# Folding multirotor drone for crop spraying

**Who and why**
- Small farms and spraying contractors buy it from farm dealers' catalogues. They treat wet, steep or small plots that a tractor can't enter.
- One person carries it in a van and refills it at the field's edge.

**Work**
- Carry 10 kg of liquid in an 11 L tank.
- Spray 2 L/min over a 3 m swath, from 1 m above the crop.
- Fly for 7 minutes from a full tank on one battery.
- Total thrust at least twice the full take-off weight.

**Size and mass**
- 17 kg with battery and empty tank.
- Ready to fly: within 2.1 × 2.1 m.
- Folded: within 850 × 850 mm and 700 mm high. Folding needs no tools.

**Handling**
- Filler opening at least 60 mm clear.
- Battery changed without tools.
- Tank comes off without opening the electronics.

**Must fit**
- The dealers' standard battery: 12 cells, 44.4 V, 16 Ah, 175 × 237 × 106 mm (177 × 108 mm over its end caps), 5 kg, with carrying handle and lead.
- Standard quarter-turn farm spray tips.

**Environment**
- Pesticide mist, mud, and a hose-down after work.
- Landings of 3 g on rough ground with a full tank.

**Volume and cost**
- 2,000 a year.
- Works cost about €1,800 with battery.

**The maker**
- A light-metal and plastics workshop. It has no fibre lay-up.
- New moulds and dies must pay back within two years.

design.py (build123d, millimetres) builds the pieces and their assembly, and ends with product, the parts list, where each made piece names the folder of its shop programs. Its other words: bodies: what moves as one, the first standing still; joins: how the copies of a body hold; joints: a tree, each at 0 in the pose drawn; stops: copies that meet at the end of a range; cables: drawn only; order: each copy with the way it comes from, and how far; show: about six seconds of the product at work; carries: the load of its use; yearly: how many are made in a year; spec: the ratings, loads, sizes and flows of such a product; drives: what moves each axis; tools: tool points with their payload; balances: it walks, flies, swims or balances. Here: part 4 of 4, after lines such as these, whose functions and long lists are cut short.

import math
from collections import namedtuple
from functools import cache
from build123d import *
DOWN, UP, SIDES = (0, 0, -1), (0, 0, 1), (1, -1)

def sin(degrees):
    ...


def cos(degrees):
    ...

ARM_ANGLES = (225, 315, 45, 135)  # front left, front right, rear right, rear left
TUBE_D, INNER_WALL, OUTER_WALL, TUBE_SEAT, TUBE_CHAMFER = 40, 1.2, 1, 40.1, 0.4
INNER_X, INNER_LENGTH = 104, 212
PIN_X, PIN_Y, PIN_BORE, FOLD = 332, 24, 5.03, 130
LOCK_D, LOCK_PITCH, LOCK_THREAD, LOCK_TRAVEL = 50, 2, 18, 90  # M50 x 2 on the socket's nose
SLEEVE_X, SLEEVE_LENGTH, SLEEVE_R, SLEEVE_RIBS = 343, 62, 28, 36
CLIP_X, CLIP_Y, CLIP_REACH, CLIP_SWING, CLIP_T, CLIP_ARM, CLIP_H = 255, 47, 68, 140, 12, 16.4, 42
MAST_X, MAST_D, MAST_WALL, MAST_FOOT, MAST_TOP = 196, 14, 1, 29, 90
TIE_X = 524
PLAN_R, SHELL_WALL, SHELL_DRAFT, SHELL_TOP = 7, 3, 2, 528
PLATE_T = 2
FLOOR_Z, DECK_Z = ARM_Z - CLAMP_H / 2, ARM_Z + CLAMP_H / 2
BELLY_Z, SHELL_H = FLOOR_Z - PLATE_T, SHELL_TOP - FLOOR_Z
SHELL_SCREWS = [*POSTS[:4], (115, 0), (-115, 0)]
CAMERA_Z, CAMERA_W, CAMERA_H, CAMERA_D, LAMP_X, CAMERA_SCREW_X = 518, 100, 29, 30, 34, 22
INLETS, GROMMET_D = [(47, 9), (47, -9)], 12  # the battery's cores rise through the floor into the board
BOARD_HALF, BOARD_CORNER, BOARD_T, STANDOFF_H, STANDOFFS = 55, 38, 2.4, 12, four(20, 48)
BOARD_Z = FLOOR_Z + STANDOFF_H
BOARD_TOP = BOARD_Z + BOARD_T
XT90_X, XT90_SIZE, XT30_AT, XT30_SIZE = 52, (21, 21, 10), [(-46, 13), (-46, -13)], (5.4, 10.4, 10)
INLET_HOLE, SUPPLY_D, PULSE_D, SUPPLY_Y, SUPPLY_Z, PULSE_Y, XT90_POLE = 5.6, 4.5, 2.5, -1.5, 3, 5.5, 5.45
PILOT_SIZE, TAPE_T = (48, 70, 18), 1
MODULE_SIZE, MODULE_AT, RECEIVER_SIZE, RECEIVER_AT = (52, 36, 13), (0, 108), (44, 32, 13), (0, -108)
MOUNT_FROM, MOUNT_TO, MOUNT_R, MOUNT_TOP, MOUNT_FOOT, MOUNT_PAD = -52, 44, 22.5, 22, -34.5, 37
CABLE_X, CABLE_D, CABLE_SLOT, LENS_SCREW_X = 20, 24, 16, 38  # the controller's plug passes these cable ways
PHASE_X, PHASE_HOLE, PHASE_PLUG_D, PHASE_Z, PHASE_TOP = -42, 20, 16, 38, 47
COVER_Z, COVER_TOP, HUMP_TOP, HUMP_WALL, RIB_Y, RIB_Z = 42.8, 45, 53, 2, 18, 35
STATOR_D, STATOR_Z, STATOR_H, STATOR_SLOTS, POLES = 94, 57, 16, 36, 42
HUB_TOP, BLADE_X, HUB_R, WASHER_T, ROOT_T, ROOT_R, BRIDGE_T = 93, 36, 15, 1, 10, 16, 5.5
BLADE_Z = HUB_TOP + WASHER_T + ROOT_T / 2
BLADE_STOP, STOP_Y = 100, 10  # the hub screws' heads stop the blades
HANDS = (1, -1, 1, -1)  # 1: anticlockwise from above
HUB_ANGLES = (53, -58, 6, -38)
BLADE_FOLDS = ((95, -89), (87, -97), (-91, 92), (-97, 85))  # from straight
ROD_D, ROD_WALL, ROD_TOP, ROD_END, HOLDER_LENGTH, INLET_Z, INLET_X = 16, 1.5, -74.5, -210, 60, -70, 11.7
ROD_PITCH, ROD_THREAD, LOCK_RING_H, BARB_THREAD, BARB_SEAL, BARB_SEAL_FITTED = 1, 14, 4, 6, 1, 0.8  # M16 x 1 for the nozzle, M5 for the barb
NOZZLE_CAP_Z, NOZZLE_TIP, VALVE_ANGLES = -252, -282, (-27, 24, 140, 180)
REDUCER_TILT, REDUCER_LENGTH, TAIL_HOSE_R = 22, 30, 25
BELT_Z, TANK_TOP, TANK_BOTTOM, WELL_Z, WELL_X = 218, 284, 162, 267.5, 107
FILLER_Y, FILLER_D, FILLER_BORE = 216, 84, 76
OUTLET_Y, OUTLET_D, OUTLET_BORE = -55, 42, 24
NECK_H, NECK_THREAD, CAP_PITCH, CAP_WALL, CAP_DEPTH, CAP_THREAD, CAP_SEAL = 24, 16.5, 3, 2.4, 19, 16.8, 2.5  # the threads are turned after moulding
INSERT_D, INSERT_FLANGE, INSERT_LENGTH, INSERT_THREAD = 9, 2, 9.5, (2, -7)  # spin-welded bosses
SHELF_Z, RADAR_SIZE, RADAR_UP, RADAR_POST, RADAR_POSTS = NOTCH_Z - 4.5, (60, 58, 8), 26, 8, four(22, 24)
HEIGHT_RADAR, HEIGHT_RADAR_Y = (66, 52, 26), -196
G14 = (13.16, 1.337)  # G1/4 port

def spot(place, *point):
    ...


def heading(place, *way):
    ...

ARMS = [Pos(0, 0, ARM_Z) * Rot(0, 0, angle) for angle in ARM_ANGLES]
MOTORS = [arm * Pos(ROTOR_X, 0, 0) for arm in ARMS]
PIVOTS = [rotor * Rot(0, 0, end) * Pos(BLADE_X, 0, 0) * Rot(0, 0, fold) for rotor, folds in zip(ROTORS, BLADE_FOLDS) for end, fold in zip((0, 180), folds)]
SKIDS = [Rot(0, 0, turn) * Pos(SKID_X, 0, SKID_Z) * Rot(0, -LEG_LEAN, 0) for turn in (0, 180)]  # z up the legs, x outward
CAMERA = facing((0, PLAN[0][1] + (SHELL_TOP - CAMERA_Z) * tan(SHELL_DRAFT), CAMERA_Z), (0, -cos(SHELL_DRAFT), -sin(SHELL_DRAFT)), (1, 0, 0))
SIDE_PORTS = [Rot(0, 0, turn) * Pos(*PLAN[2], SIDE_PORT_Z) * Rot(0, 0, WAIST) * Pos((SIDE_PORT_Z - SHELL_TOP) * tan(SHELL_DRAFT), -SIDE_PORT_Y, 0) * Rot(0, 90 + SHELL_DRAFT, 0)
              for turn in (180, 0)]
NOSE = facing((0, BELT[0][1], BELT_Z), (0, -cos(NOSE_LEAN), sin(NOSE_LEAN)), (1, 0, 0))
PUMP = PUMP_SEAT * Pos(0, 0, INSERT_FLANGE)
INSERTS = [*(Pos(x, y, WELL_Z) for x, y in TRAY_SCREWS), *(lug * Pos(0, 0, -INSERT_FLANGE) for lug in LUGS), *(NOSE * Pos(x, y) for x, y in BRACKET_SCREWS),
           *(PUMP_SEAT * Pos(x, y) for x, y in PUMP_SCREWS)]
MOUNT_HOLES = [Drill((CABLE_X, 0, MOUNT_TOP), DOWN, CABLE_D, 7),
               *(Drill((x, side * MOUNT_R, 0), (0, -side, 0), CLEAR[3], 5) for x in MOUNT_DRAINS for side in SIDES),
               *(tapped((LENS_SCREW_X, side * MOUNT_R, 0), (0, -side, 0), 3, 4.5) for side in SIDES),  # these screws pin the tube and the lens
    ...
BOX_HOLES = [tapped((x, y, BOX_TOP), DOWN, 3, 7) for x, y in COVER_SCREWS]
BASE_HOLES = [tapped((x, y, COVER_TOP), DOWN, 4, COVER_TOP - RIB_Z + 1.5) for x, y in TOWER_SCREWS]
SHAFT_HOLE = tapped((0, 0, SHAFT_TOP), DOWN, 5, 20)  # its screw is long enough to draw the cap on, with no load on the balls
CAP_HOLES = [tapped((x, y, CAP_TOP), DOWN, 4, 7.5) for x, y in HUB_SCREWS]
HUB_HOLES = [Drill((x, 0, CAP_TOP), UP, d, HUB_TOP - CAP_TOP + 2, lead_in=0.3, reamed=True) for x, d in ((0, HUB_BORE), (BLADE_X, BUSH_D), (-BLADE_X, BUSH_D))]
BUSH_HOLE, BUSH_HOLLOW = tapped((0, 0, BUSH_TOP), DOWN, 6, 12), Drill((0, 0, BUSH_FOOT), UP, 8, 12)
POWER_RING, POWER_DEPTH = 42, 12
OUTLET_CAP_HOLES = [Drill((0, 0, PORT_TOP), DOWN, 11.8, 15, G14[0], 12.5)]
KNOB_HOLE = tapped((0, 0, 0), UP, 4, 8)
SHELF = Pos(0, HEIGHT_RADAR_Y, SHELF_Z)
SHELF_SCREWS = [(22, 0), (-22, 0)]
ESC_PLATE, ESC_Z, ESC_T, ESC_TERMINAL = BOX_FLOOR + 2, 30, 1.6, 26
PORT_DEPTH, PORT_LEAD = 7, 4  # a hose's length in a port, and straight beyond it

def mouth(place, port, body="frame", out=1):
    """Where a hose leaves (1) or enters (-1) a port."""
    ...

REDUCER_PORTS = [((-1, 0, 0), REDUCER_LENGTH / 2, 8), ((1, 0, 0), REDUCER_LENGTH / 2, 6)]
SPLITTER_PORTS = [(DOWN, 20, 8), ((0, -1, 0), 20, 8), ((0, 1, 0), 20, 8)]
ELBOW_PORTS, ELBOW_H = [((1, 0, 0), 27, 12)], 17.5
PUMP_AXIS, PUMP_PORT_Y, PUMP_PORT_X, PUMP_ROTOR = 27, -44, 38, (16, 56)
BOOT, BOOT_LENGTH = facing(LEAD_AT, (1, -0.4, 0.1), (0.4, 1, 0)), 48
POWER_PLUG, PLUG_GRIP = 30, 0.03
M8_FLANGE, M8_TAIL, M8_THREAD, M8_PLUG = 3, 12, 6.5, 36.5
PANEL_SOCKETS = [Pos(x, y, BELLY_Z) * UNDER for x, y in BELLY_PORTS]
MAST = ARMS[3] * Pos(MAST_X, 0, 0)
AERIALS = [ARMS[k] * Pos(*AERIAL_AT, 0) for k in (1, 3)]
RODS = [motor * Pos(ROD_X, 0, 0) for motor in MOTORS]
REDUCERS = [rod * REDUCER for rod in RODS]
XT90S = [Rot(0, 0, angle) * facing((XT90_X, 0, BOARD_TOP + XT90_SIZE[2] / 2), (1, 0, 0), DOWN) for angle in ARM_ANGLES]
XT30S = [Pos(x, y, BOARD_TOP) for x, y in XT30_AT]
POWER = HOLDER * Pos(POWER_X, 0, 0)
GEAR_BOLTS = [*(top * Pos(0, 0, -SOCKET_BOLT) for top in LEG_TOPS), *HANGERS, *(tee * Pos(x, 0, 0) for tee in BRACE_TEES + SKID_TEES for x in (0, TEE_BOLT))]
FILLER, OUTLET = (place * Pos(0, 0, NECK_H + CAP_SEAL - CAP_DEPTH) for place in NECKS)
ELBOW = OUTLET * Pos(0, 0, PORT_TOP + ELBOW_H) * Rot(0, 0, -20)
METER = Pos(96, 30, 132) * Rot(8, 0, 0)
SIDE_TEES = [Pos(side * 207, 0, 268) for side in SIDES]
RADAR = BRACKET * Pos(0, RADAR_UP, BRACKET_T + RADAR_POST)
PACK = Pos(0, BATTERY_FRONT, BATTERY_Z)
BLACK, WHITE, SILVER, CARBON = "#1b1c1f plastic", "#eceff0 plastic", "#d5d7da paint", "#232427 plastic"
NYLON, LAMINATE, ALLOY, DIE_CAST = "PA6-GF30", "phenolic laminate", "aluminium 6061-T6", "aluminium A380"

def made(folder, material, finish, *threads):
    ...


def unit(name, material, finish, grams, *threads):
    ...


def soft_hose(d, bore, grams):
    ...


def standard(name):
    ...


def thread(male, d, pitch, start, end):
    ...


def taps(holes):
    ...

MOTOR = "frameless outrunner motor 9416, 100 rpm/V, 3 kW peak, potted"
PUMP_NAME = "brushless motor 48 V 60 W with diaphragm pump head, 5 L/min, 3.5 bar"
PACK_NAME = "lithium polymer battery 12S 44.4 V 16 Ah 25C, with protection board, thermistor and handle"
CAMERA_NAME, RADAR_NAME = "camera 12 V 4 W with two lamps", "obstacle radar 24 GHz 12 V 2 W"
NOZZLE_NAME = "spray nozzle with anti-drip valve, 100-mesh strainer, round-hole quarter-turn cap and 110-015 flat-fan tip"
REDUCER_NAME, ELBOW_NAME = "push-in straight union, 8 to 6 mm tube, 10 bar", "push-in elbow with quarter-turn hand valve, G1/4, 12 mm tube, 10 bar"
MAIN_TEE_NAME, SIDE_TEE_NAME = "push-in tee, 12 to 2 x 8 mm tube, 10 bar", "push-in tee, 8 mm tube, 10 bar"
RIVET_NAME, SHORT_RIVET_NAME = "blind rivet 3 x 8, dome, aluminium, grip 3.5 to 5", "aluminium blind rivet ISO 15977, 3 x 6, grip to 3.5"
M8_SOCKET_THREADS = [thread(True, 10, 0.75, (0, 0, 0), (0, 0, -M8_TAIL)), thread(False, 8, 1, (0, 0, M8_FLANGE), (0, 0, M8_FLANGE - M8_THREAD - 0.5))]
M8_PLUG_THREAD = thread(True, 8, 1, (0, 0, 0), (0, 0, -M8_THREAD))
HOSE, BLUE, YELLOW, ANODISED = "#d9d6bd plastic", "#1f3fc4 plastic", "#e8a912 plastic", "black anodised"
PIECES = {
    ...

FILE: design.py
    "Motor clamp": made("motor_clamp", "aluminium 6063-T6", "aluminium", *taps(MOUNT_HOLES)),
    "Controller box": made("controller_box", DIE_CAST, SILVER, *taps(BOX_HOLES)),
    "Box gasket": made("box_gasket", "silicone", "grey rubber"),
    "Motor base": made("motor_base", DIE_CAST, SILVER, *taps(BASE_HOLES)),
    "Bearing tower": made("bearing_tower", ALLOY, "aluminium"),
    "Inner spacer": made("inner_spacer", ALLOY, "aluminium"),
    "Rotor shaft": made("rotor_shaft", "stainless steel 303", "stainless steel", *taps([SHAFT_HOLE])),
    "Rotor cap": made("rotor_cap", ALLOY, "aluminium", *taps(CAP_HOLES)),
    "Flux ring": made("flux_ring", "mild steel S235", "black paint"),
    "Propeller hub": made("propeller_hub", DIE_CAST, SILVER, *taps(HUB_HOLES)),
    "Hub bridge": made("hub_bridge", DIE_CAST, SILVER),
    "Blade bush": made("blade_bush", "stainless steel 303", "stainless steel", *taps([BUSH_HOLE])),
    "Blade CCW": made("blade_ccw", NYLON, "#33353b plastic"),
    "Blade CW": made("blade_cw", NYLON, "#33353b plastic"),
    "Lamp lens": made("lamp_lens", "PC", "#d9b04a plastic"),
    "Rod holder": made("rod_holder", NYLON, BLACK),
    "Nozzle rod": made("nozzle_rod", ALLOY, ANODISED, thread(True, ROD_D, ROD_PITCH, (0, 0, 0), (0, 0, ROD_THREAD + LOCK_RING_H + 2 * ROD_PITCH))),
    "Leg socket": made("leg_socket", NYLON, BLACK),
    "Leg": made("leg", ALLOY, ANODISED),
    "Tee": made("tee", NYLON, BLACK),
    "Brace": made("brace", ALLOY, ANODISED),
    "Skid": made("skid", ALLOY, ANODISED),
    "Skid foam": made("skid_foam", "foam", "black rubber"),
    "Tank hanger": made("tank_hanger", NYLON, BLACK),
    "Power holder": made("power_holder", NYLON, BLACK),
    "Tank": made("tank", "HDPE", WHITE),
    "Filler neck": made("filler_neck", "HDPE", WHITE, thread(True, FILLER_D, CAP_PITCH, (0, 0, NECK_H), (0, 0, NECK_H - NECK_THREAD))),
    "Outlet neck": made("outlet_neck", "HDPE", WHITE, thread(True, OUTLET_D, CAP_PITCH, (0, 0, NECK_H), (0, 0, NECK_H - NECK_THREAD))),
    "Filler cap": made("filler_cap", "PP", BLACK, thread(False, FILLER_D, CAP_PITCH, (0, 0, 0), (0, 0, CAP_THREAD))),
    "Outlet cap": made("outlet_cap", "PP", BLACK, thread(False, OUTLET_D, CAP_PITCH, (0, 0, 0), (0, 0, CAP_THREAD)), *taps(OUTLET_CAP_HOLES)),
    "Filler seal": made("filler_seal", "rubber FKM", "black rubber"),
    "Outlet seal": made("outlet_seal", "rubber FKM", "black rubber"),
    "Battery tray": made("battery_tray", LAMINATE, CARBON),
    "Tray knob": made("tray_knob", ALLOY, "aluminium", *taps([KNOB_HOLE])),
    "Radar bracket": made("radar_bracket", "aluminium 5052-H32", "#d8b424 paint"),
    "Canopy screw": standard("TAPPING 2.9x16"),
    "Shell screw": standard("TAPPING 3.9x13"),
    "Socket screw": standard("ISO7380 M4x10"),
    "Socket nut": standard("CLINCH M4"),
    "Lug screw": standard("ISO7380 M3x8"),
    "Lens screw": standard("ISO7380 M3x8"),
    "Lower plate screw": standard("ISO7380 M4x10"),
    "Upper plate screw": standard("ISO7380 M4x10"),
    "Root clamp screw": standard("ISO4762 M4x25"),
    "Locating screw": standard("ISO7380 M4x14"),
    "Standoff screw": standard("ISO7380 M3x8"),
    "Board screw": standard("ISO7380 M3x6"),
    "Camera screw": standard("ISO7380 M3x8"),
    "Hinge bolt": standard("ISO4762 M5x60"),
    "Hinge washer": standard("ISO7089 M5"),
    "Hinge nut": standard("ISO7040 M5"),
    "Clip bolt": standard("ISO4762 M4x50"),
    "Clip nut": standard("ISO10511 M4"),
    "Pinch screw": standard("ISO7380 M3x20"),
    "Pinch nut": standard("ISO10511 M3"),
    "Aerial screw": standard("ISO4762 M3x25"),
    "Motor clamp screw": standard("ISO4762 M3x16") | {"finish": "blackened steel"},
    "Box screw": standard("ISO7380 M4x10"),
    "Base screw": standard("ISO4762 M3x10"),
    "Stator screw": standard("ISO4762 M4x16"),
    "Shaft screw": standard("ISO7380 M5x20"),
    "Hub screw": standard("ISO4762 M4x12"),
    "Blade bolt": standard("ISO7380 M6x12"),
    "Holder screw": standard("ISO4762 M3x8"),
    "Gear bolt": standard("ISO7380 M4x35"),
    "Gear nut": standard("ISO10511 M4"),
    "Hanger screw": standard("ISO4762 M4x12"),
    "Pump screw": standard("ISO4762 M4x10"),
    "Bracket screw": standard("ISO4762 M4x10"),
    "Radar screw": standard("ISO7380 M3x8"),
    "Tray screw": standard("ISO7380 M4x10"),
    "Knob screw": standard("ISO7380 M4x8"),
    "Bearing outer ring": {"bought": "BEARING 6001"},
    "Bearing inner ring": {"bought": "BEARING 6001"},
    "Rivet": unit(RIVET_NAME, "aluminium AlMg3.5", "aluminium", 0.16) | {"set": True},
    "Rivet mandrel": unit(RIVET_NAME, "mild steel", "zinc steel", 0.21),
    "Tongue rivet": unit(SHORT_RIVET_NAME, "aluminium AlMg3.5", "aluminium", 0.14) | {"set": True},
    "Tongue rivet mandrel": unit(SHORT_RIVET_NAME, "mild steel", "zinc steel", 0.18),
    "Sleeve ring": {"bought": "ORING 40x2"},
    "Wave spring washer": unit("wave spring washer for bearing 6001, 27.6 x 23 x 0.3, 40 N", "spring steel", "bright steel", 0.431) | {"flexible": True},
    "Clip washer": unit("light wave spring 9 x 4.3 x 0.1, free height 1.2, 25 N at 0.7", "stainless steel", "stainless steel", 0.04) | {"flexible": True},
    "Shaft washer": unit("large washer M5, ISO 7093", "stainless steel", "stainless steel", 1.5),
    "Blade washer": unit("PTFE washer 12.4 x 28 x 1", "PTFE", "white plastic", 1),
    "Rubber washer": unit("EPDM washer 12.4 x 24 x 3, 50 Shore", "rubber EPDM", "black rubber", 1.1),
    "Standoff": unit("hexagon standoff M3 x 12, female-female, 5.5 across flats, brass", "brass", "brass", 2.11,
                     *(thread(False, 3, 0.5, (0, 0, z), (0, 0, STANDOFF_H / 2)) for z in (0, STANDOFF_H))),
    **{name: unit(f"push-fit cable bush, EPDM, hole {hole}, bore {hole - 4}, {panel:g} mm panel", "rubber EPDM", "black rubber", grams)
       for name, hole, panel, grams in (("Grommet", GROMMET_D, PLATE_T, 0.7), ("Side grommet", GROMMET_D, SHELL_WALL, 0.7), ("Phase grommet", PHASE_HOLE, COVER_TOP - COVER_Z, 1))},
    "Hinge grommet": unit("slit three-hole sealing bush, EPDM, hole 30, cables 4.5, 4.5 and 2.5, 2.5 mm panel", "rubber EPDM", "black rubber", 5),
    "Tank insert": unit("spin-weld boss, HDPE, with blind brass thread M4", "HDPE", WHITE, 2, thread(False, 4, 0.7, *((0, 0, z) for z in INSERT_THREAD))),
    "Filler basket": unit("basket strainer for a 70 mm filler, 20 mesh", "PP", BLACK, 13),
    "Outlet strainer": unit("push-in suction strainer 18 x 60, 50 mesh", "PP", BLUE, 4),
    "Skid plug": unit("ribbed rubber end plug for round tube 20 x 1", "rubber", "black rubber", 5),
    "Hose tie": unit("cable tie 4.8 x 200 with hose eye, black nylon", "pa66", BLACK, 2),
    "Foam pad": unit("double-sided foam tape 40 x 30 x 1", "foam", "grey rubber", 0.5),
    "Stator": unit(MOTOR, "copper", "copper", 430),
    "Magnet ring": unit(MOTOR, "neodymium", "nickel", 70),
    "Motor controller": unit("sensorless field-oriented motor controller board 12S 80 A, 100 A peak, potted, with its cables", "FR4", "green plastic", 70),
    "Tip lamp": unit("LED position lamp module 12 V 1 W", "FR4", "white plastic", 5),
    "Hose barb": unit("hose barb M5 for 6 mm hose", "stainless steel", "stainless steel", 2, thread(True, 5, 0.8, (0, 0, 0), (0, 0, -BARB_THREAD))),
    "Barb seal": unit("FKM sealing washer 5 x 8 x 1", "rubber FKM", "black rubber", 0.1),
    "Nozzle ring": unit("knurled lock ring M16 x 1, 20 x 4", "aluminium", ANODISED, 1.1, thread(False, ROD_D, ROD_PITCH, (0, 0, LOCK_RING_H), (0, 0, 0))),
    "Nozzle body": unit(NOZZLE_NAME, "acetal", BLACK, 30, thread(False, ROD_D, ROD_PITCH, (0, 0, ROD_THREAD), (0, 0, 0))),
    "Nozzle cap": unit(NOZZLE_NAME, "acetal", "#0b9a62 plastic", 7),
    "Nozzle tip": unit(NOZZLE_NAME, "acetal", "#0b9a62 plastic", 2),
    "Reducer": unit(REDUCER_NAME, "pbt", BLACK, 6),
    "Reducer inlet collar": unit(REDUCER_NAME, "pom", BLUE, 0.4),
    "Reducer outlet collar": unit(REDUCER_NAME, "pom", BLUE, 0.3),
    "Outlet elbow": unit(ELBOW_NAME, "pbt", BLACK, 34, thread(True, *G14, (0, 0, -ELBOW_H), (0, 0, -ELBOW_H - 7))),
    "Elbow collar": unit(ELBOW_NAME, "pom", BLUE, 0.8),
    "Valve lever": unit(ELBOW_NAME, "pa66", YELLOW, 4),
    "Main tee": unit(MAIN_TEE_NAME, "pbt", BLACK, 18),
    "Main tee inlet collar": unit(MAIN_TEE_NAME, "pom", BLUE, 0.8),
    "Main tee outlet collar": unit(MAIN_TEE_NAME, "pom", BLUE, 0.4),
    "Side tee": unit(SIDE_TEE_NAME, "pbt", BLACK, 12),
    "Side tee collar": unit(SIDE_TEE_NAME, "pom", BLUE, 0.4),
    "Suction hose": soft_hose(12, 8, 9),
    "Meter hose": soft_hose(12, 8, 10),
    "Pressure hose": soft_hose(12, 8, 12),
    "Hose clamp": unit("stepless ear clamp 10.8 to 13.3, band 7 x 0.6", "stainless steel", "stainless steel", 1.5),
    "Tail clamp": unit("stepless ear clamp 5.8 to 7, band 5 x 0.6", "stainless steel", "stainless steel", 0.6),
    "Right hose": soft_hose(8, 6, 9),
    "Left hose": soft_hose(8, 6, 5),
    "Tail hose": soft_hose(6, 4, 0.6),
    "Flow meter": unit("in-line turbine flow meter 5 V, 0.2 to 6 L/min", "pom", BLACK, 35),
    "Pump": unit(PUMP_NAME, "pa66", BLACK, 298),
    "Pump rotor": unit(PUMP_NAME, "steel", "steel", 90),
    "Camera": unit(CAMERA_NAME, "ABS", BLACK, 55, *(thread(False, 3, 0.5, (side * CAMERA_SCREW_X, 0, 0), (side * CAMERA_SCREW_X, 0, 7)) for side in SIDES)),
    "Camera lamp": unit(CAMERA_NAME, "PC", "chrome", 2),
    "Satellite antenna": unit("satellite antenna with compass 5 V 0.5 W", "ABS", "white plastic", 45),
    "Rod aerial": unit("rod aerial 2.4 GHz with M3 foot", "TPE", BLACK, 9, thread(False, 3, 0.5, (0, 0, 0), (0, 0, -10))),
    "Forward radar": unit(RADAR_NAME, "ABS", BLACK, 70, *(thread(False, 3, 0.5, (x, y, -RADAR_POST), (x, y, 7 - RADAR_POST)) for x, y in RADAR_POSTS)),
    "Radome": unit(RADAR_NAME, "PC", "#7c7a7e plastic", 5),
    "Height radar": unit("terrain radar 24 GHz 12 V 2 W", "ABS", BLACK, 70, *(thread(False, 3, 0.5, (x, 0, 0), (x, 0, 7)) for x, _ in SHELF_SCREWS)),
    "Battery": unit(PACK_NAME, "ABS", "#dcdae6 plastic", 4960),
    "Battery handle": unit(PACK_NAME, "TPE", "#8d8d90 plastic", 30),
    "Battery boot": unit(PACK_NAME, "TPE", BLACK, 10),
    "Battery strap": unit("hook-and-loop strap 25 x 650", "fabric", "black fabric", 18),
    "Power socket": unit("anti-spark socket, 9 mm contacts, 300 A for 60 s, 160 A continuous", "pa66", YELLOW, 28),
    "Power plug": unit("anti-spark plug, 9 mm contacts, 300 A for 60 s, 160 A continuous", "pa66", BLACK, 28),
    "Motor socket": unit("board socket XT90PW, 90 A", "pa66", YELLOW, 7),
    "Motor plug": unit("cable plug XT90, 90 A", "pa66", YELLOW, 7),
    "Phase plug": unit("three-pole motor plug, 4 mm contacts, 80 A", "pa66", BLACK, 6),
    "Pump socket": unit("sealed M8 panel socket, 3 poles, 60 V, 3 A", "brass", "nickel", 6.2, *M8_SOCKET_THREADS),
    "Pump plug": unit("sealed M8 cable plug, 3 poles, 60 V, 3 A", "pa66", BLACK, 5.9, M8_PLUG_THREAD),
    "Sensor socket": unit("sealed M8 panel socket, 4 poles, 30 V, 3 A", "brass", "nickel", 6.2, *M8_SOCKET_THREADS),
    "Sensor plug": unit("sealed M8 cable plug, 4 poles, 30 V, 3 A", "pa66", BLACK, 5.9, M8_PLUG_THREAD),
    "Meter socket": unit("sealed M8 panel socket, 5 poles, B-coded, 30 V, 3 A", "brass", "nickel", 6.2, *M8_SOCKET_THREADS),
    "Meter plug": unit("sealed M8 cable plug, 5 poles, B-coded, 30 V, 3 A", "pa66", BLACK, 5.9, M8_PLUG_THREAD),
    "Vent": unit("self-adhesive vent 25 x 16, oleophobic membrane on a polyester carrier, 10 L/min at 70 mbar", "PET", WHITE, 0.2),
    "Panel nut": unit("panel nut M10 x 0.75, 12 across flats", "brass", "nickel", 1, thread(False, 10, 0.75, (0, 0, 0), (0, 0, 2.5))),
    "Small socket": unit("board socket XT30UPB, 15 A", "pa66", YELLOW, 1),
    "Small plug": unit("cable plug XT30U, 15 A", "pa66", YELLOW, 1),
    "Flight controller": unit("flight controller 5 V 3 W with inertial sensors and barometer", "aluminium", "dark grey paint", 87),
    "Power module": unit("power module 18 to 60 V in, 5 V 3 A and 12 V 2 A out, fused", "aluminium", "black paint", 41),
    "Receiver": unit("radio receiver and video link 2.4 GHz 12 V 3 W", "ABS", BLACK, 35),
}


def of_arm(name, k, per=1):
    return [f"{name}-{k * per + j + 1}" for j in range(per)]


def every(name, count):
    return of_arm(name, 0, count)


CORNERS = ("front left", "front right", "rear right", "rear left")
BLADES = [f"Blade {'CCW' if HANDS[k // 2] > 0 else 'CW'}-{k // 4 * 2 + k % 2 + 1}" for k in range(8)]
ON_ARM = {"Hinge tongue": 1, "Tongue rivet": 3, "Tongue rivet mandrel": 3, "Outer tube": 1, "Hose tie": 1, "Motor clamp": 1, "Motor clamp screw": 3, "Controller box": 1,
          "Box screw": 4, "Motor controller": 1, "Box gasket": 1, "Motor base": 1, "Phase grommet": 1, "Phase plug": 1, "Base screw": 4, "Bearing tower": 1,
          "Bearing outer ring": 2, "Wave spring washer": 1, "Stator": 1, "Stator screw": 4, "Lamp lens": 1, "Tip lamp": 1, "Lens screw": 2, "Rod holder": 1, "Holder screw": 4,
          "Nozzle rod": 1, "Barb seal": 1, "Hose barb": 1, "Nozzle ring": 1, "Nozzle body": 1, "Nozzle cap": 1, "Nozzle tip": 1, "Reducer": 1, "Reducer inlet collar": 1,
          "Reducer outlet collar": 1, "Tail hose": 1, "Tail clamp": 1}
ON_ROTOR = {"Bearing inner ring": 2, "Inner spacer": 1, "Rotor shaft": 1, "Rotor cap": 1, "Flux ring": 1, "Magnet ring": 1, "Shaft washer": 1, "Shaft screw": 1, "Propeller hub": 1,
            "Hub screw": 4, "Blade bush": 2, "Blade washer": 4, "Rubber washer": 2, "Hub bridge": 1, "Blade bolt": 2}
STOWED = [(arm + 180 - hub - folds[0] + 180) % 360 - 180 for arm, hub, folds in zip(ARM_ANGLES, HUB_ANGLES, BLADE_FOLDS)]  # turns the folded blades toward the hinge
UNLOCKED = 360 * LOCK_TRAVEL / LOCK_PITCH  # the sleeve leaves its thread after eight turns, and slides the rest of the way, clear of the clip

bodies = {"frame": ["Lower plate-1"], "pump rotor": ["Pump rotor-1"]}
joints = [{"name": "pump", "type": "hinge", "on": "frame", "moves": "pump rotor", "at": spot(PUMP, 0, 0, PUMP_AXIS), "axis": heading(PUMP, 0, 1, 0)}]
drives = [{"joint": "pump", "by": ["Pump-1", "Pump rotor-1"], "rated": 0.19, "peak": 0.3, "speed": 18000}]
stops = []
# Screws in metal threads are set with medium thread locker, and the shell is bedded on the lower plate in sealant.
joins = [
    ["Flight controller-1", "Foam pad-1", "glue"], ["Foam pad-1", "Distribution board-1", "glue"],
    ["Power module-1", "Foam pad-2", "glue"], ["Foam pad-2", "Lower plate-1", "glue"], ["Receiver-1", "Foam pad-3", "glue"], ["Foam pad-3", "Lower plate-1", "glue"],
    *([socket, "Distribution board-1", "solder"] for socket in every("Motor socket", 4) + every("Small socket", 2)),
    *([plug, plug.replace("plug", "socket"), "press"] for plug in [*every("Motor plug", 4), *every("Small plug", 2), "Power plug-1"]),  # sprung contacts hold them
    ["Power socket-1", "Power holder-1", "glue"], ["Power holder-1", "Leg-1", "clamp"],
    ["Mast foot-1", "Inner tube-4", "clamp"], ["Mast-1", "Mast foot-1", "glue"], ["Satellite antenna-1", "Mast-1", "glue"],
    *([name, f"Skid-{k // 2 + 1}", "press"] for k in range(4) for name in (f"Skid foam-{k + 1}", f"Skid plug-{k + 1}")),
    ["Filler neck-1", "Tank-1", "weld"], ["Outlet neck-1", "Tank-1", "weld"], *([insert, "Tank-1", "weld"] for insert in every("Tank insert", len(INSERTS))),
    ["Filler basket-1", "Filler neck-1", "press"], ["Outlet strainer-1", "Outlet neck-1", "press"],
    ["Filler seal-1", "Filler cap-1", "press"], ["Outlet seal-1", "Outlet cap-1", "press"], ["Valve lever-1", "Outlet elbow-1", "press"],
    ["Canopy gasket-1", "Shell-1", "glue"], ["Vent-1", "Lower plate-1", "glue"], *([nut, "Lower plate-1", "press"] for nut in every("Socket nut", 16)),
    # In a push-in port a toothed collet holds the hose, and a ring seals it
    *([f"{name} hose-1", end, "press"] for name, *ends in (("Suction", "Outlet elbow-1", "Flow meter-1"), ("Meter", "Flow meter-1", "Pump-1"), ("Pressure", "Pump-1", "Main tee-1"),
                                                           ("Right", "Main tee-1", "Side tee-1"), ("Left", "Main tee-1", "Side tee-2")) for end in ends),
    *([f"Hose clamp-{k}", f"{name} hose-1", "clamp"] for k, name in enumerate(("Suction", "Meter", "Meter", "Pressure"), 1)),
    *([strap, "Battery-1", "tie"] for strap in every("Battery strap", 2)),  # closed by hook and loop
]
for k, corner in enumerate(CORNERS):
    n, arm, rotor = k + 1, f"{corner} arm", f"{corner} rotor"
    bodies |= {arm: [copy for name, per in ON_ARM.items() for copy in of_arm(name, k, per)], rotor: [copy for name, per in ON_ROTOR.items() for copy in of_arm(name, k, per)],
               f"{corner} sleeve": [f"Lock sleeve-{n}", f"Sleeve ring-{n}"], f"{corner} clip": [f"Clip jaw-{n}"]}
    joints += [
        {"name": f"{corner} fold", "type": "hinge", "on": "frame", "moves": arm, "at": spot(ARMS[k], PIN_X, PIN_Y, 0), "axis": UP, "range": [0, FOLD],
         "after": {f"{corner} lock": UNLOCKED, rotor: STOWED[k]}, "holds_by": [f"Lock sleeve-{n}", f"Hinge socket-{n}"]},
        {"name": f"{corner} lock", "type": "screw", "on": arm, "moves": f"{corner} sleeve", "at": spot(ARMS[k], SLEEVE_X, 0, 0), "axis": heading(ARMS[k], 1, 0, 0),
         "pitch": LOCK_PITCH, "range": [0, UNLOCKED], "comes_out": True},
        {"name": f"{corner} clip", "type": "hinge", "on": "frame", "moves": f"{corner} clip", "at": spot(ARMS[k], CLIP_X, CLIP_Y, 0), "axis": UP, "range": [-CLIP_SWING, 0],
         "holds_by": [f"Clip jaw-{n}", f"Clip collar-{n}"]},
        {"name": rotor, "type": "hinge", "on": arm, "moves": rotor, "at": spot(MOTORS[k], 0, 0, STATOR_Z), "axis": UP},
    ]
    stops += [{"joint": f"{corner} fold", "at": end, "between": [f"Hinge tongue-{n}", f"Hinge socket-{n}"]} for end in (0, FOLD)]
    stops += [{"joint": f"{corner} clip", "at": end, "between": [f"Clip jaw-{n}", f"Clip collar-{n}"]} for end in (0, -CLIP_SWING)]
    drives += [{"joint": rotor, "by": [f"Stator-{n}", f"Magnet ring-{n}"], "rated": 3, "peak": 6, "speed": 24000}]
    for j, fold in enumerate(BLADE_FOLDS[k]):
        name = f"{corner} blade {j + 1}"
        bodies[name] = [BLADES[2 * k + j]]
        joints += [{"name": name, "type": "hinge", "on": rotor, "moves": name, "at": spot(PIVOTS[2 * k + j], 0, 0, BLADE_Z), "axis": UP,
                    "range": [-BLADE_STOP - fold, BLADE_STOP - fold], "after": {f"{corner} blade {2 - j}": -BLADE_FOLDS[k][1 - j]},
                    "holds_by": [f"Blade washer-{4 * k + 2 * j + 2}", BLADES[2 * k + j]]}]
    joins += [
        *([clamp, f"Inner tube-{n}", "clamp"] for clamp in (f"Root clamp-{n}", f"Clip collar-{n}")),
        [f"Root seal-{n}", f"Inner tube-{n}", "press"], [f"Hinge socket-{n}", f"Inner tube-{n}", "glue"], [f"Hinge tongue-{n}", f"Outer tube-{n}", "glue"],
        [f"Motor clamp-{n}", f"Outer tube-{n}", "clamp"], [f"Hose tie-{n}", f"Outer tube-{n}", "clamp"],
        [f"Phase plug-{n}", f"Motor controller-{n}", "press"], [f"Tip lamp-{n}", f"Lamp lens-{n}", "glue"],
        [f"Bearing outer ring-{2 * n}", f"Bearing tower-{n}", "press"], *([bush, f"Propeller hub-{n}", "press"] for bush in of_arm("Blade bush", k, 2)),
        [f"Flux ring-{n}", f"Rotor cap-{n}", "glue"], [f"Magnet ring-{n}", f"Flux ring-{n}", "glue"],
        [f"Nozzle rod-{n}", f"Rod holder-{n}", "glue"], [f"Tail clamp-{n}", f"Tail hose-{n}", "clamp"],
        [f"Tail hose-{n}", f"Hose barb-{n}", "press"], [f"Tail hose-{n}", f"Reducer-{n}", "press"],
    ]


# ---------------------------------------------------------------- order of assembly
def put(copies, way, travel=60):
    return {"put": [copies] if isinstance(copies, str) else list(copies), "from": way, "travel": travel}


def group(name, first, *steps):
    return {"group": name, "steps": [{"put": [first] if isinstance(first, str) else first}, *steps]}


def drive_steps(k):
    """Builds one drive unit aside. The controller's cables hang out of the clamp, and are drawn through the arm as the unit slides on."""
    n, left = k + 1, heading(ARMS[k], 0, 1, 0)
    lower, upper = zip(of_arm("Bearing outer ring", k, 2), of_arm("Bearing inner ring", k, 2))
    return [
        group(f"spindle {n}", f"Bearing tower-{n}", put(upper, DOWN), put(f"Inner spacer-{n}", DOWN), put(lower, DOWN), put(f"Rotor shaft-{n}", DOWN)),
        group(f"motor {n}", f"Motor base-{n}", put(f"Phase grommet-{n}", UP, 10), put(f"Wave spring washer-{n}", UP), put(f"@spindle {n}", UP), put(f"Phase plug-{n}", UP, 20),
              put(f"Stator-{n}", UP), put(of_arm("Stator screw", k, 4), UP)),
        group(f"bell {n}", f"Rotor cap-{n}", put(f"Flux ring-{n}", DOWN), put(f"Magnet ring-{n}", DOWN)),
        group(f"hub {n}", f"Propeller hub-{n}", put(of_arm("Blade bush", k, 2), DOWN, 30)),
        group(f"drive {n}", f"Motor clamp-{n}", put(f"Controller box-{n}", UP), put(f"Motor controller-{n}", UP), put(of_arm("Box screw", k, 4), UP), put(f"Box gasket-{n}", UP),
              put(f"@motor {n}", UP), put(of_arm("Base screw", k, 4), UP), put(f"@bell {n}", UP), put(f"Shaft washer-{n}", UP), put(f"Shaft screw-{n}", UP), put(f"@hub {n}", UP),
              put(of_arm("Hub screw", k, 4), UP), put(of_arm("Motor clamp screw", k, 3), left, 30)),
    ]


def arm_steps(k):
    n, out, back, left, right = k + 1, *(heading(ARMS[k], *way) for way in ((1, 0, 0), (-1, 0, 0), (0, 1, 0), (0, -1, 0)))
    rivets, lens_screws = of_arm("Rivet", k, 6) + of_arm("Rivet mandrel", k, 6), of_arm("Lens screw", k, 2)
    tongue_rivets = of_arm("Tongue rivet", k, 3) + of_arm("Tongue rivet mandrel", k, 3)
    mast = [put("Mast foot-1", back, 130), put("Pinch screw-5", left, 30), put("Pinch nut-5", right, 20)] * (k == 3)
    aerial = [put(f"Rod aerial-{k // 2 + 1}", DOWN, 20), put(f"Aerial screw-{k // 2 + 1}", UP)] * (k % 2)
    return [
        group(f"inner arm {n}", f"Inner tube-{n}", put(f"Hinge socket-{n}", out, 70), put(rivets[0::3], UP, 20), put(rivets[1::3], left, 20), put(rivets[2::3], right, 20),
              put(f"Hinge grommet-{n}", out), put(f"Lug screw-{n}", UP, 20), put(f"Clip collar-{n}", back, 180), put(f"Pinch screw-{n}", UP), put(f"Pinch nut-{n}", DOWN),
              *aerial, put(f"Clip jaw-{n}", back, 30), put(f"Clip washer-{n}", left, 20), put(f"Clip bolt-{n}", UP), put(f"Clip nut-{n}", DOWN), *mast),
        put(f"@inner arm {n}", out, 120), put(f"Locating screw-{n}", DOWN, 20), put(of_arm("Root clamp screw", k, 2), UP),
        group(f"outer arm {n}", f"Hinge tongue-{n}", put(f"Outer tube-{n}", out), *(put(tongue_rivets[j::3], way, 20) for j, way in enumerate((UP, left, right)))),
        put(f"@outer arm {n}", out), put(f"Hinge washer-{2 * n}", DOWN, 20), put(f"Hinge bolt-{n}", DOWN, 70), put(f"Hinge washer-{2 * n - 1}", UP, 20),
        put(f"Hinge nut-{n}", UP, 20), group(f"sleeve {n}", f"Lock sleeve-{n}", put(f"Sleeve ring-{n}", out, 10)), put(f"@sleeve {n}", out, 420), put(f"Hose tie-{n}", out, 240),
        *drive_steps(k), put(f"@drive {n}", out, 180),
        group(f"lamp {n}", f"Lamp lens-{n}", put(f"Tip lamp-{n}", back, 30)),
        put(f"@lamp {n}", out, 30), put(lens_screws[0], left, 20), put(lens_screws[1], right, 20),
        group(f"rod {n}", f"Rod holder-{n}", put(f"Nozzle rod-{n}", DOWN), put(f"Barb seal-{n}", back, 20), put(f"Hose barb-{n}", back, 20)),
        put(f"@rod {n}", DOWN, 20), put(of_arm("Holder screw", k, 4), DOWN),
        put(f"Nozzle ring-{n}", DOWN, 30), put([f"Nozzle body-{n}", f"Nozzle cap-{n}", f"Nozzle tip-{n}"], DOWN, 30),
        group(f"tail {n}", f"Tail hose-{n}", put(f"Tail clamp-{n}", out, 10)), put(f"@tail {n}", back, 20),
        put([f"Reducer-{n}", f"Reducer inlet collar-{n}", f"Reducer outlet collar-{n}"], heading(REDUCERS[k], -1, 0, 0), 14),
    ]


def bolted(numbers):
    return [put(f"{name}-{number}", heading(GEAR_BOLTS[number - 1], 0, side, 0), travel) for number in numbers
            for name, side, travel in (("Gear bolt", 1, 45), ("Gear nut", -1, 12))]


def gear_steps():
    """Legs into their sockets; then braces, hangers, tees and skids from below."""
    steps = []
    for s, skid in enumerate(SKIDS):
        down, ahead, astern = (heading(skid, *way) for way in (DOWN, (0, -1, 0), (0, 1, 0)))
        a, b = 2 * s + 1, 2 * s + 2
        steps += [
            put([f"Leg-{a}", f"Leg-{b}"], down), *bolted((a, b)),
            group(f"brace {s + 1}", f"Brace-{s + 1}", put(f"Tee-{a}", ahead), put(f"Tee-{b}", astern)),
            put(f"@brace {s + 1}", down, 430), *bolted(range(7 + 2 * a, 9 + 2 * b)),
            *([group("socket", "Power holder-1", put("Power socket-1", ahead, 40)), put("@socket", down, 380), put(["Pinch screw-6", "Pinch screw-7"], ahead, 30),
               put(["Pinch nut-6", "Pinch nut-7"], astern, 15)] * (s == 0)),
            put([f"Tank hanger-{a}", f"Tank hanger-{b}"], down, 270), *bolted((4 + a, 4 + b)),
            group(f"skid {s + 1}", f"Skid-{s + 1}", put(f"Tee-{4 + a}", ahead, 260), put(f"Tee-{4 + b}", astern, 260), put(f"Skid foam-{a}", astern, 220),
                  put(f"Skid foam-{b}", ahead, 220), put(f"Skid plug-{a}", astern, 30), put(f"Skid plug-{b}", ahead, 30)),
            put(f"@skid {s + 1}", down), *bolted(range(15 + 2 * a, 17 + 2 * b)),
        ]
    return steps


FORWARD, OFF_NOSE, OFF_SLOPE = (0, -1, 0), heading(NOSE, *UP), heading(PUMP, *UP)
inserts = every("Tank insert", len(INSERTS))
order = [
    {"put": ["Lower plate-1"]}, put(every("Socket nut", 16), UP, 10), put(every("Grommet", 2), UP, 10), put(["Pump socket-1", *every("Sensor socket", 2), "Meter socket-1"], DOWN, 20),
    put(every("Panel nut", 4), UP, 20), put("Vent-1", UP, 10), put(every("Root clamp", 4), UP), put(every("Lower plate screw", 12), DOWN, 14), put(every("Leg socket", 4), DOWN),
    put(every("Socket screw", 16), DOWN, 12), put(every("Standoff", 4), UP), put(every("Standoff screw", 4), DOWN),
    group("board", "Distribution board-1", put(every("Motor socket", 4) + every("Small socket", 2), UP, 20)),
    put("@board", UP, 80), put(every("Board screw", 4), UP), put(every("Foam pad", 3), UP), put(["Flight controller-1", "Power module-1", "Receiver-1"], UP),
    put(every("Small plug", 2), UP, 30),
    group("shell", "Shell-1", put(["Camera-1", "Camera lamp-1", "Camera lamp-2"], heading(CAMERA, *UP), 20), put(every("Camera screw", 2), heading(CAMERA, *DOWN), 20),
          *(put(f"Root seal-{k + 1}", heading(arm, 1, 0, 0), 20) for k, arm in enumerate(ARMS)),
          *(put(f"Side grommet-{k + 1}", heading(port, *UP), 10) for k, port in enumerate(SIDE_PORTS))),
    put("@shell", UP, 90), put(every("Shell screw", len(SHELL_SCREWS)), DOWN, 16),
    *gear_steps(),
    group("radars", "Radar bracket-1", put(["Forward radar-1", "Radome-1"], OFF_NOSE, 20), put(every("Radar screw", 4), heading(NOSE, *DOWN), 12),
          put("Height radar-1", DOWN, 20), put(["Radar screw-5", "Radar screw-6"], UP, 12)),
    group("tray", "Battery tray-1", put("Tray knob-1", UP), put("Knob screw-1", DOWN)),
    group("filler cap", "Filler cap-1", put("Filler seal-1", DOWN, 30)), group("outlet cap", "Outlet cap-1", put("Outlet seal-1", UP, 30)),

    group("tank", "Tank-1", put(inserts[:12], UP, 20), put(inserts[12:16], OFF_NOSE, 20), put(inserts[16:], OFF_SLOPE, 20), put("Filler neck-1", UP, 10),
          put("Filler basket-1", UP), put("@filler cap", UP, 30), put("Outlet neck-1", DOWN, 10), put("Outlet strainer-1", DOWN, 90), put("@outlet cap", DOWN, 30),
          put(["Outlet elbow-1", "Elbow collar-1", "Valve lever-1"], DOWN, 20), put(["Pump-1", "Pump rotor-1"], OFF_SLOPE, 20), put(every("Pump screw", 4), OFF_SLOPE),
          put("@radars", FORWARD, 80), put(every("Bracket screw", 4), OFF_NOSE, 20), put("@tray", UP), put(every("Tray screw", 4), UP)),
    put("@tank", DOWN, 360), *({"put": of_arm("Hanger screw", s, 4), "path": [(0, 0, 46), (120 * side, 0, 0)]} for s, side in enumerate(SIDES)),
    # Soft hoses are bent into place, and each clamp is slid over its hose before that, and pinched
    put("Suction hose-1", heading(ELBOW, 1, 0, 0), 20), put("Flow meter-1", heading(METER, 0, 1, 0), 20), {"put": ["Meter hose-1"], "in_place": "threaded"},
    put("Pressure hose-1", (-1, 0, 0), 20), put(["Main tee-1", "Main tee inlet collar-1", *every("Main tee outlet collar", 2)], FORWARD, 14),
    {"put": every("Hose clamp", 4), "in_place": "threaded"},
    {"put": ["Right hose-1", "Left hose-1"], "in_place": "threaded"}, *(put([f"Side tee-{s + 1}", *of_arm("Side tee collar", s, 3)], UP, 14) for s in range(2)),
    *(step for k in range(4) for step in arm_steps(k)),
    *({"put": [f"Motor plug-{k + 1}"], "path": [heading(arm, 11, 0, 0), (0, 0, 60)]} for k, arm in enumerate(ARMS)),
    put(["Pump plug-1", *every("Sensor plug", 2), "Meter plug-1"], DOWN, 10),
    put("Upper plate-1", UP), put(every("Upper plate screw", 16), UP),
    put("Mast-1", UP), put("Satellite antenna-1", UP), put("Canopy gasket-1", UP), put("Canopy-1", UP), put(every("Canopy screw", 8), UP),
    put(every("Blade washer", 16)[::2], UP, 20), put(BLADES, UP), put(every("Blade washer", 16)[1::2], UP, 20),
    put(every("Rubber washer", 8), UP, 20), put(every("Hub bridge", 4), UP), put(every("Blade bolt", 8), UP),
    {"put": ["Battery-1", "Battery handle-1", "Battery boot-1"], "path": [(0, 0, 40), (0, -380, 0)]},
    {"put": every("Battery strap", 2), "in_place": "tied"}, put("Power plug-1", FORWARD, 30),
]


# ---------------------------------------------------------------- cables and hoses
def run(d, finish, start, *rest):
    """From start to the last of rest, both [body, point, direction]; a point between them is [body, point], or a point of the frame."""
    through = [start, *(list(p) if isinstance(p[0], str) else ["frame", p] for p in rest)]
    for before, point, after in zip(through, through[1:], through[2:]):
        if len(point) == 2:
            point.append(tuple((Vector(point[1]) - Vector(before[1])).normalized() + (Vector(after[1]) - Vector(point[1])).normalized()))
    return {"d": d, "finish": finish, "through": through}


def on(place, point, way=None, body="frame"):
    return [body, spot(place, *point), *([heading(place, *way)] if way else [])]


def pilot(x, side):
    """Into a socket at the flight controller's rear (1) or front (-1)."""
    return ["frame", (x, side * (PILOT_SIZE[1] / 2 - 1), BOARD_TOP + TAPE_T + PILOT_SIZE[2] / 2), (0, -side, 0)]


def below(k):
    """Into the plug of a socket in the belly."""
    return on(PANEL_SOCKETS[k], (0, 0, M8_FLANGE + M8_PLUG), DOWN)


def above(k):
    """On from that socket, inside the body."""
    return on(PANEL_SOCKETS[k], (0, 0, -M8_TAIL), DOWN)


def through_wall(k, lower=0):
    return [on(SIDE_PORTS[k], (lower, 0, z), DOWN) for z in (5, -SHELL_WALL - 5)]


def leaving(end):
    return [end[0], end[1], tuple(-v for v in end[2])]


# Rails
#   44.4 V (50.4 V full): battery (400 A) with its own protection, plug and socket (the isolator; 300 A for 60 s), two 6 AWG silicone cores, distribution board.
#     90 A in a loaded hover; 274 A with all four motors at their 3 kW peak.
#   44.4 V, 68 A peak each: board sockets J1 to J4 (90 A), two 12 AWG silicone cores through each arm, motor controller (100 A),
#     phase plug (80 A) and three 12 AWG leads (63 A at 6 N m), stator.
#   44.4 V, 1.4 A, fuse 4 A: board socket J5, three-pin socket in the belly, pump with its own controller.
#   44.4 V, 0.8 A, fuse 2 A: board socket J6, power module.
#   5 V, 3 A: power module, flight controller, and from its sockets the satellite antenna and the flow meter.
#   12 V, 2 A: power module, and through the flight controller's bus sockets both radars, the receiver and the camera.
#   12 V, 0.1 A: each motor controller, its tip lamp.
# The radars and the flow meter are plugged into sockets in the belly, so that the tank comes off with the body shut:
#   four-pin ones for the radars' 12 V bus, and a B-coded five-pin one for the meter's 5 V.
# A pulse lead runs from the flight controller to each motor controller and to the pump. There are no brakes, encoders or fans.
# The pilot disarms by radio; the controllers stop without pulses, and the plug cuts all drives.
SHEATH, OUT = "black rubber", (1, 0, 0)
PLUG_END, MODULE_Z = 1.75 * XT90_SIZE[0], FLOOR_Z + TAPE_T + MODULE_SIZE[2] / 2
SMALL_ENDS = [on(place, (0, 0, 1.75 * XT30_SIZE[2]), DOWN) for place in XT30S]
HOSE_SAG = [((-14, -36), (-24, -44), (-14, -32)), *[((-6, -40), (-8, -58), (-3, -42))] * 3]  # (y, z) before, at and after each hinge
COIL_X, COIL_PITCH, COIL_RADII = 385, 80, (2.5, 6, 9, *[11] * 11)  # the cables lie in a loose coil in the outer tube: 70 mm to spare, and the folding hinge draws 54


def coil(k, start, hand):
    """A point at each quarter turn, from the angle start."""
    return [on(ARMS[k], (COIL_X + COIL_PITCH * j / 4, hand * r * cos(a), r * sin(a)), (COIL_PITCH / 2 / math.pi, -hand * r * sin(a), r * cos(a)), f"{CORNERS[k]} arm")
            for j, r in enumerate(COIL_RADII) for a in [start + 90 * j]]


cables = []
for k, corner in enumerate(CORNERS):
    arm, motor, body = ARMS[k], MOTORS[k], f"{corner} arm"
    east, north = (math.copysign(1, v) for v in spot(arm, 1, 0, 0)[:2])
    aside = east * north  # the side of the arm that lies toward the nose or tail

    def through_arm(y, z, start, end):
        return [on(arm, (INNER_X + 40, y * aside, z - 4), OUT), on(arm, (CLIP_X - 30, y * aside, z + 10), OUT), *(on(arm, (x, y * aside, z), OUT) for x in (PIN_X - 22, PIN_X - 4)),
                *coil(k, start, aside), on(motor, (CABLE_X - 36, end * aside, -9), OUT, body), on(motor, (CABLE_X - 1, end * aside, ESC_TERMINAL), UP, body)]

    cables += [
        *(run(SUPPLY_D, finish, on(XT90S[k], (0, side * XT90_POLE, PLUG_END), UP), *through_arm(SUPPLY_Y, -side * aside * SUPPLY_Z, -120 * side * aside, 5 * side * aside))
          for side, finish in zip(SIDES, (SHEATH, "red rubber"))),
        run(PULSE_D, SHEATH, leaving(pilot(14 * east, north)), on(arm, (68, 22 * aside, 2)), on(arm, (100, 8 * aside, 0)), *through_arm(PULSE_Y, 0, 0, 0)),
        *(run(4.5, SHEATH, *(on(motor, (PHASE_X + 2.8 * cos(angle), 2.8 * sin(angle), z), UP, body) for z in (PHASE_TOP, STATOR_Z - 2))) for angle in (0, 120, 240)),
        run(2, SHEATH, on(motor, (CABLE_X + 5.5, 0, ESC_TERMINAL), DOWN, body), on(motor, (CABLE_X + 6, 0, 14), DOWN, body), on(motor, (MOUNT_TO + 1.4, 0, 0), OUT, body)),
        run(8, HOSE, mouth(SIDE_TEES[east < 0], SPLITTER_PORTS[1 + (north > 0)]), (207 * east, 46 * north, 298), (181 * east, 34 * north, 372), (149 * east, 44 * north, 428),
            (140 * east, 94 * north, 452), on(arm, (225, *HOSE_SAG[k][0])), on(arm, (335, *HOSE_SAG[k][1])), on(arm, (440, *HOSE_SAG[k][2]), None, body),
            on(arm, (TIE_X, 0, -TUBE_D / 2 - 6), OUT, body), mouth(REDUCERS[k], REDUCER_PORTS[0], body, -1)),
    ]
cables += [
    *(run(8, "black fabric", on(PACK * BOOT, (0, dz, BOOT_LENGTH), UP), on(POWER, (0, -POWER_DEPTH - 4 - POWER_PLUG, 1.8 * dz), (0, 1, 0))) for dz in (4.2, -4.2)),
    *(run(8, finish, on(POWER, (0, POWER_DEPTH, -8 * side), (0, 1, 0)), (160, 9 * side - 8, 412 - 6 * side), ["frame", (104, 9 * side + 20, 440), (-1, 0, 0)],
          *(["frame", (*inlet, z), UP] for z in (BELLY_Z - 2, BOARD_Z))) for inlet, side, finish in zip(INLETS, SIDES, ("red rubber", SHEATH))),
    run(3.5, SHEATH, on(RADAR, (RADAR_SIZE[0] / 2, 20, 3), OUT), (56, -213, 274), (88, -170, 290), (108, -112, 318), (102, -45, 385), below(2)),
    run(3.5, SHEATH, above(2), (72, -38, 515), (22, -66, 512), pilot(7, -1)),
    run(3.5, SHEATH, on(METER, (19, 0, 0), OUT), (192, 22, 192), (186, 20, 250), (108, -6, 375), below(3)),
    run(2.5, SHEATH, above(3), (66, -26, 520), (10, -72, 517), pilot(0, -1)),
    run(3.5, SHEATH, on(SHELF, (-HEIGHT_RADAR[0] / 2, -14, -12), (-1, 0, 0)), (-126, -196, 180), (-190, -152, 200), (-172, -122, 280), (-102, -28, 385), below(1)),
    run(3, SHEATH, above(1), (-66, -36, 516), (-22, -66, 512), pilot(-7, -1)),
    run(5, SHEATH, on(PUMP, (22, 0, PUMP_AXIS), OUT), (-140, 172, 186), (-172, 166, 232), (-128, 124, 326), (-100, 26, 388), below(0)),
    run(4, SHEATH, above(0), ["frame", (-68, 11, 522), OUT], SMALL_ENDS[0]),
    run(2, SHEATH, on(PANEL_SOCKETS[0], (0, 3.2, -M8_TAIL), DOWN), (-72, 0, 496), ["frame", (1 - PILOT_SIZE[0] / 2, 0, pilot(0, 1)[1][2]), OUT]),
    run(3, SHEATH, leaving(SMALL_ENDS[1]), (-34, 0, 522), (-32, 60, 516), (-44, 96, 490), ["frame", (-MODULE_SIZE[0] / 2, MODULE_AT[1], MODULE_Z), OUT]),
    run(3, SHEATH, ["frame", (0, MODULE_AT[1] - MODULE_SIZE[1] / 2, MODULE_Z), (0, -1, 0)], (0, 60, 504), (0, 48, 504), pilot(0, 1)),
    run(2.5, SHEATH, ["frame", (10, RECEIVER_AT[1] + RECEIVER_SIZE[1] / 2, MODULE_Z), (0, 1, 0)], (22, -72, 500), (30, -30, 512), (20, 56, 512), pilot(7, 1)),
    run(3, SHEATH, on(CAMERA, (0, 0, 0), DOWN), on(CAMERA, (0, 0, -8), DOWN), ["frame", (0, RECEIVER_AT[1] - RECEIVER_SIZE[1] / 2, MODULE_Z), (0, 1, 0)]),
    run(3, SHEATH, on(MAST, (-12, 10, MAST_TOP), DOWN), on(MAST, (-14, 16, 46)), (-150, 72, 534), (-156, 42, 502), *through_wall(0, -1.4), (-70, 34, 516), (-18, 64, 516),
        pilot(-7, 1)),
    run(2, SHEATH, on(AERIALS[0], (-5, 0, -20), (-1, 0, 0)), on(ARMS[1], (200, 34, -32)), (156, -40, 484), *through_wall(1), (84, -44, 521), (46, -76, 521), (36, -100, 492),
        ["frame", (RECEIVER_SIZE[0] / 2, RECEIVER_AT[1], MODULE_Z), (-1, 0, 0)]),
    run(2, SHEATH, on(AERIALS[1], (-5, 0, -20), (-1, 0, 0)), on(ARMS[3], (200, 34, -32)), (-156, 40, 484), *through_wall(0, 2), (-104, -10, 506), (-50, -72, 522),
        (-36, -100, 492), ["frame", (-RECEIVER_SIZE[0] / 2, RECEIVER_AT[1], MODULE_Z), OUT]),
]


def all_corners(joint, values):
    return {f"{corner} {joint}": value for corner, value in zip(CORNERS, values)}


product = {
    "name": "Crop-spraying quadcopter",
    "yearly": 2000,
    "pieces": PIECES,
    "bodies": bodies,
    "joins": joins,
    "joints": joints,
    "stops": stops,
    "drives": drives,
    "balances": True,
    "tools": [{"on": "Tank-1", "at": [0, 0, BELT_Z], "payload_kg": 10}],
    "carries": [{"on": ["Tank-1"], "newtons": 100}],
    "cables": cables,
    "order": order,
    "show": [
        {"move": all_corners("lock", [UNLOCKED] * 4) | all_corners("rotor", STOWED), "seconds": 0.7},
        {"move": all_corners("fold", [FOLD] * 4), "seconds": 1},
        {"move": all_corners("fold", [0] * 4), "seconds": 1},
        {"move": all_corners("lock", [0] * 4), "seconds": 0.6},
        {"move": all_corners("blade 1", [-folds[0] for folds in BLADE_FOLDS]) | all_corners("blade 2", [-folds[1] for folds in BLADE_FOLDS]), "light": True, "seconds": 0.9},
        {"move": all_corners("rotor", [stowed + 1800 * hand for stowed, hand in zip(STOWED, HANDS)]) | {"pump": 1800}, "seconds": 2.5, "steady": True},
    ],
    "spec": {"grams": 17000, "volts": 44.4,
             "flows": [{"of": "water", "bar": 3.5, "in": spot(REDUCERS[0], PORT_DEPTH - REDUCER_LENGTH / 2, 0, 0), "out": spot(RODS[0], 0, 0, NOZZLE_TIP + 6)},
                       {"of": "water", "bar": 3.5, "in": spot(OUTLET, 0, 0, CAP_DEPTH), "out": spot(SIDE_TEES[0], 0, 0, 0)}],
             "loads": [{"on": "Propeller hub-1", "newtons": 156, "way": UP, "at": spot(MOTORS[0], 0, 0, HUB_TOP)}]},  # full thrust; the four arms are alike
}
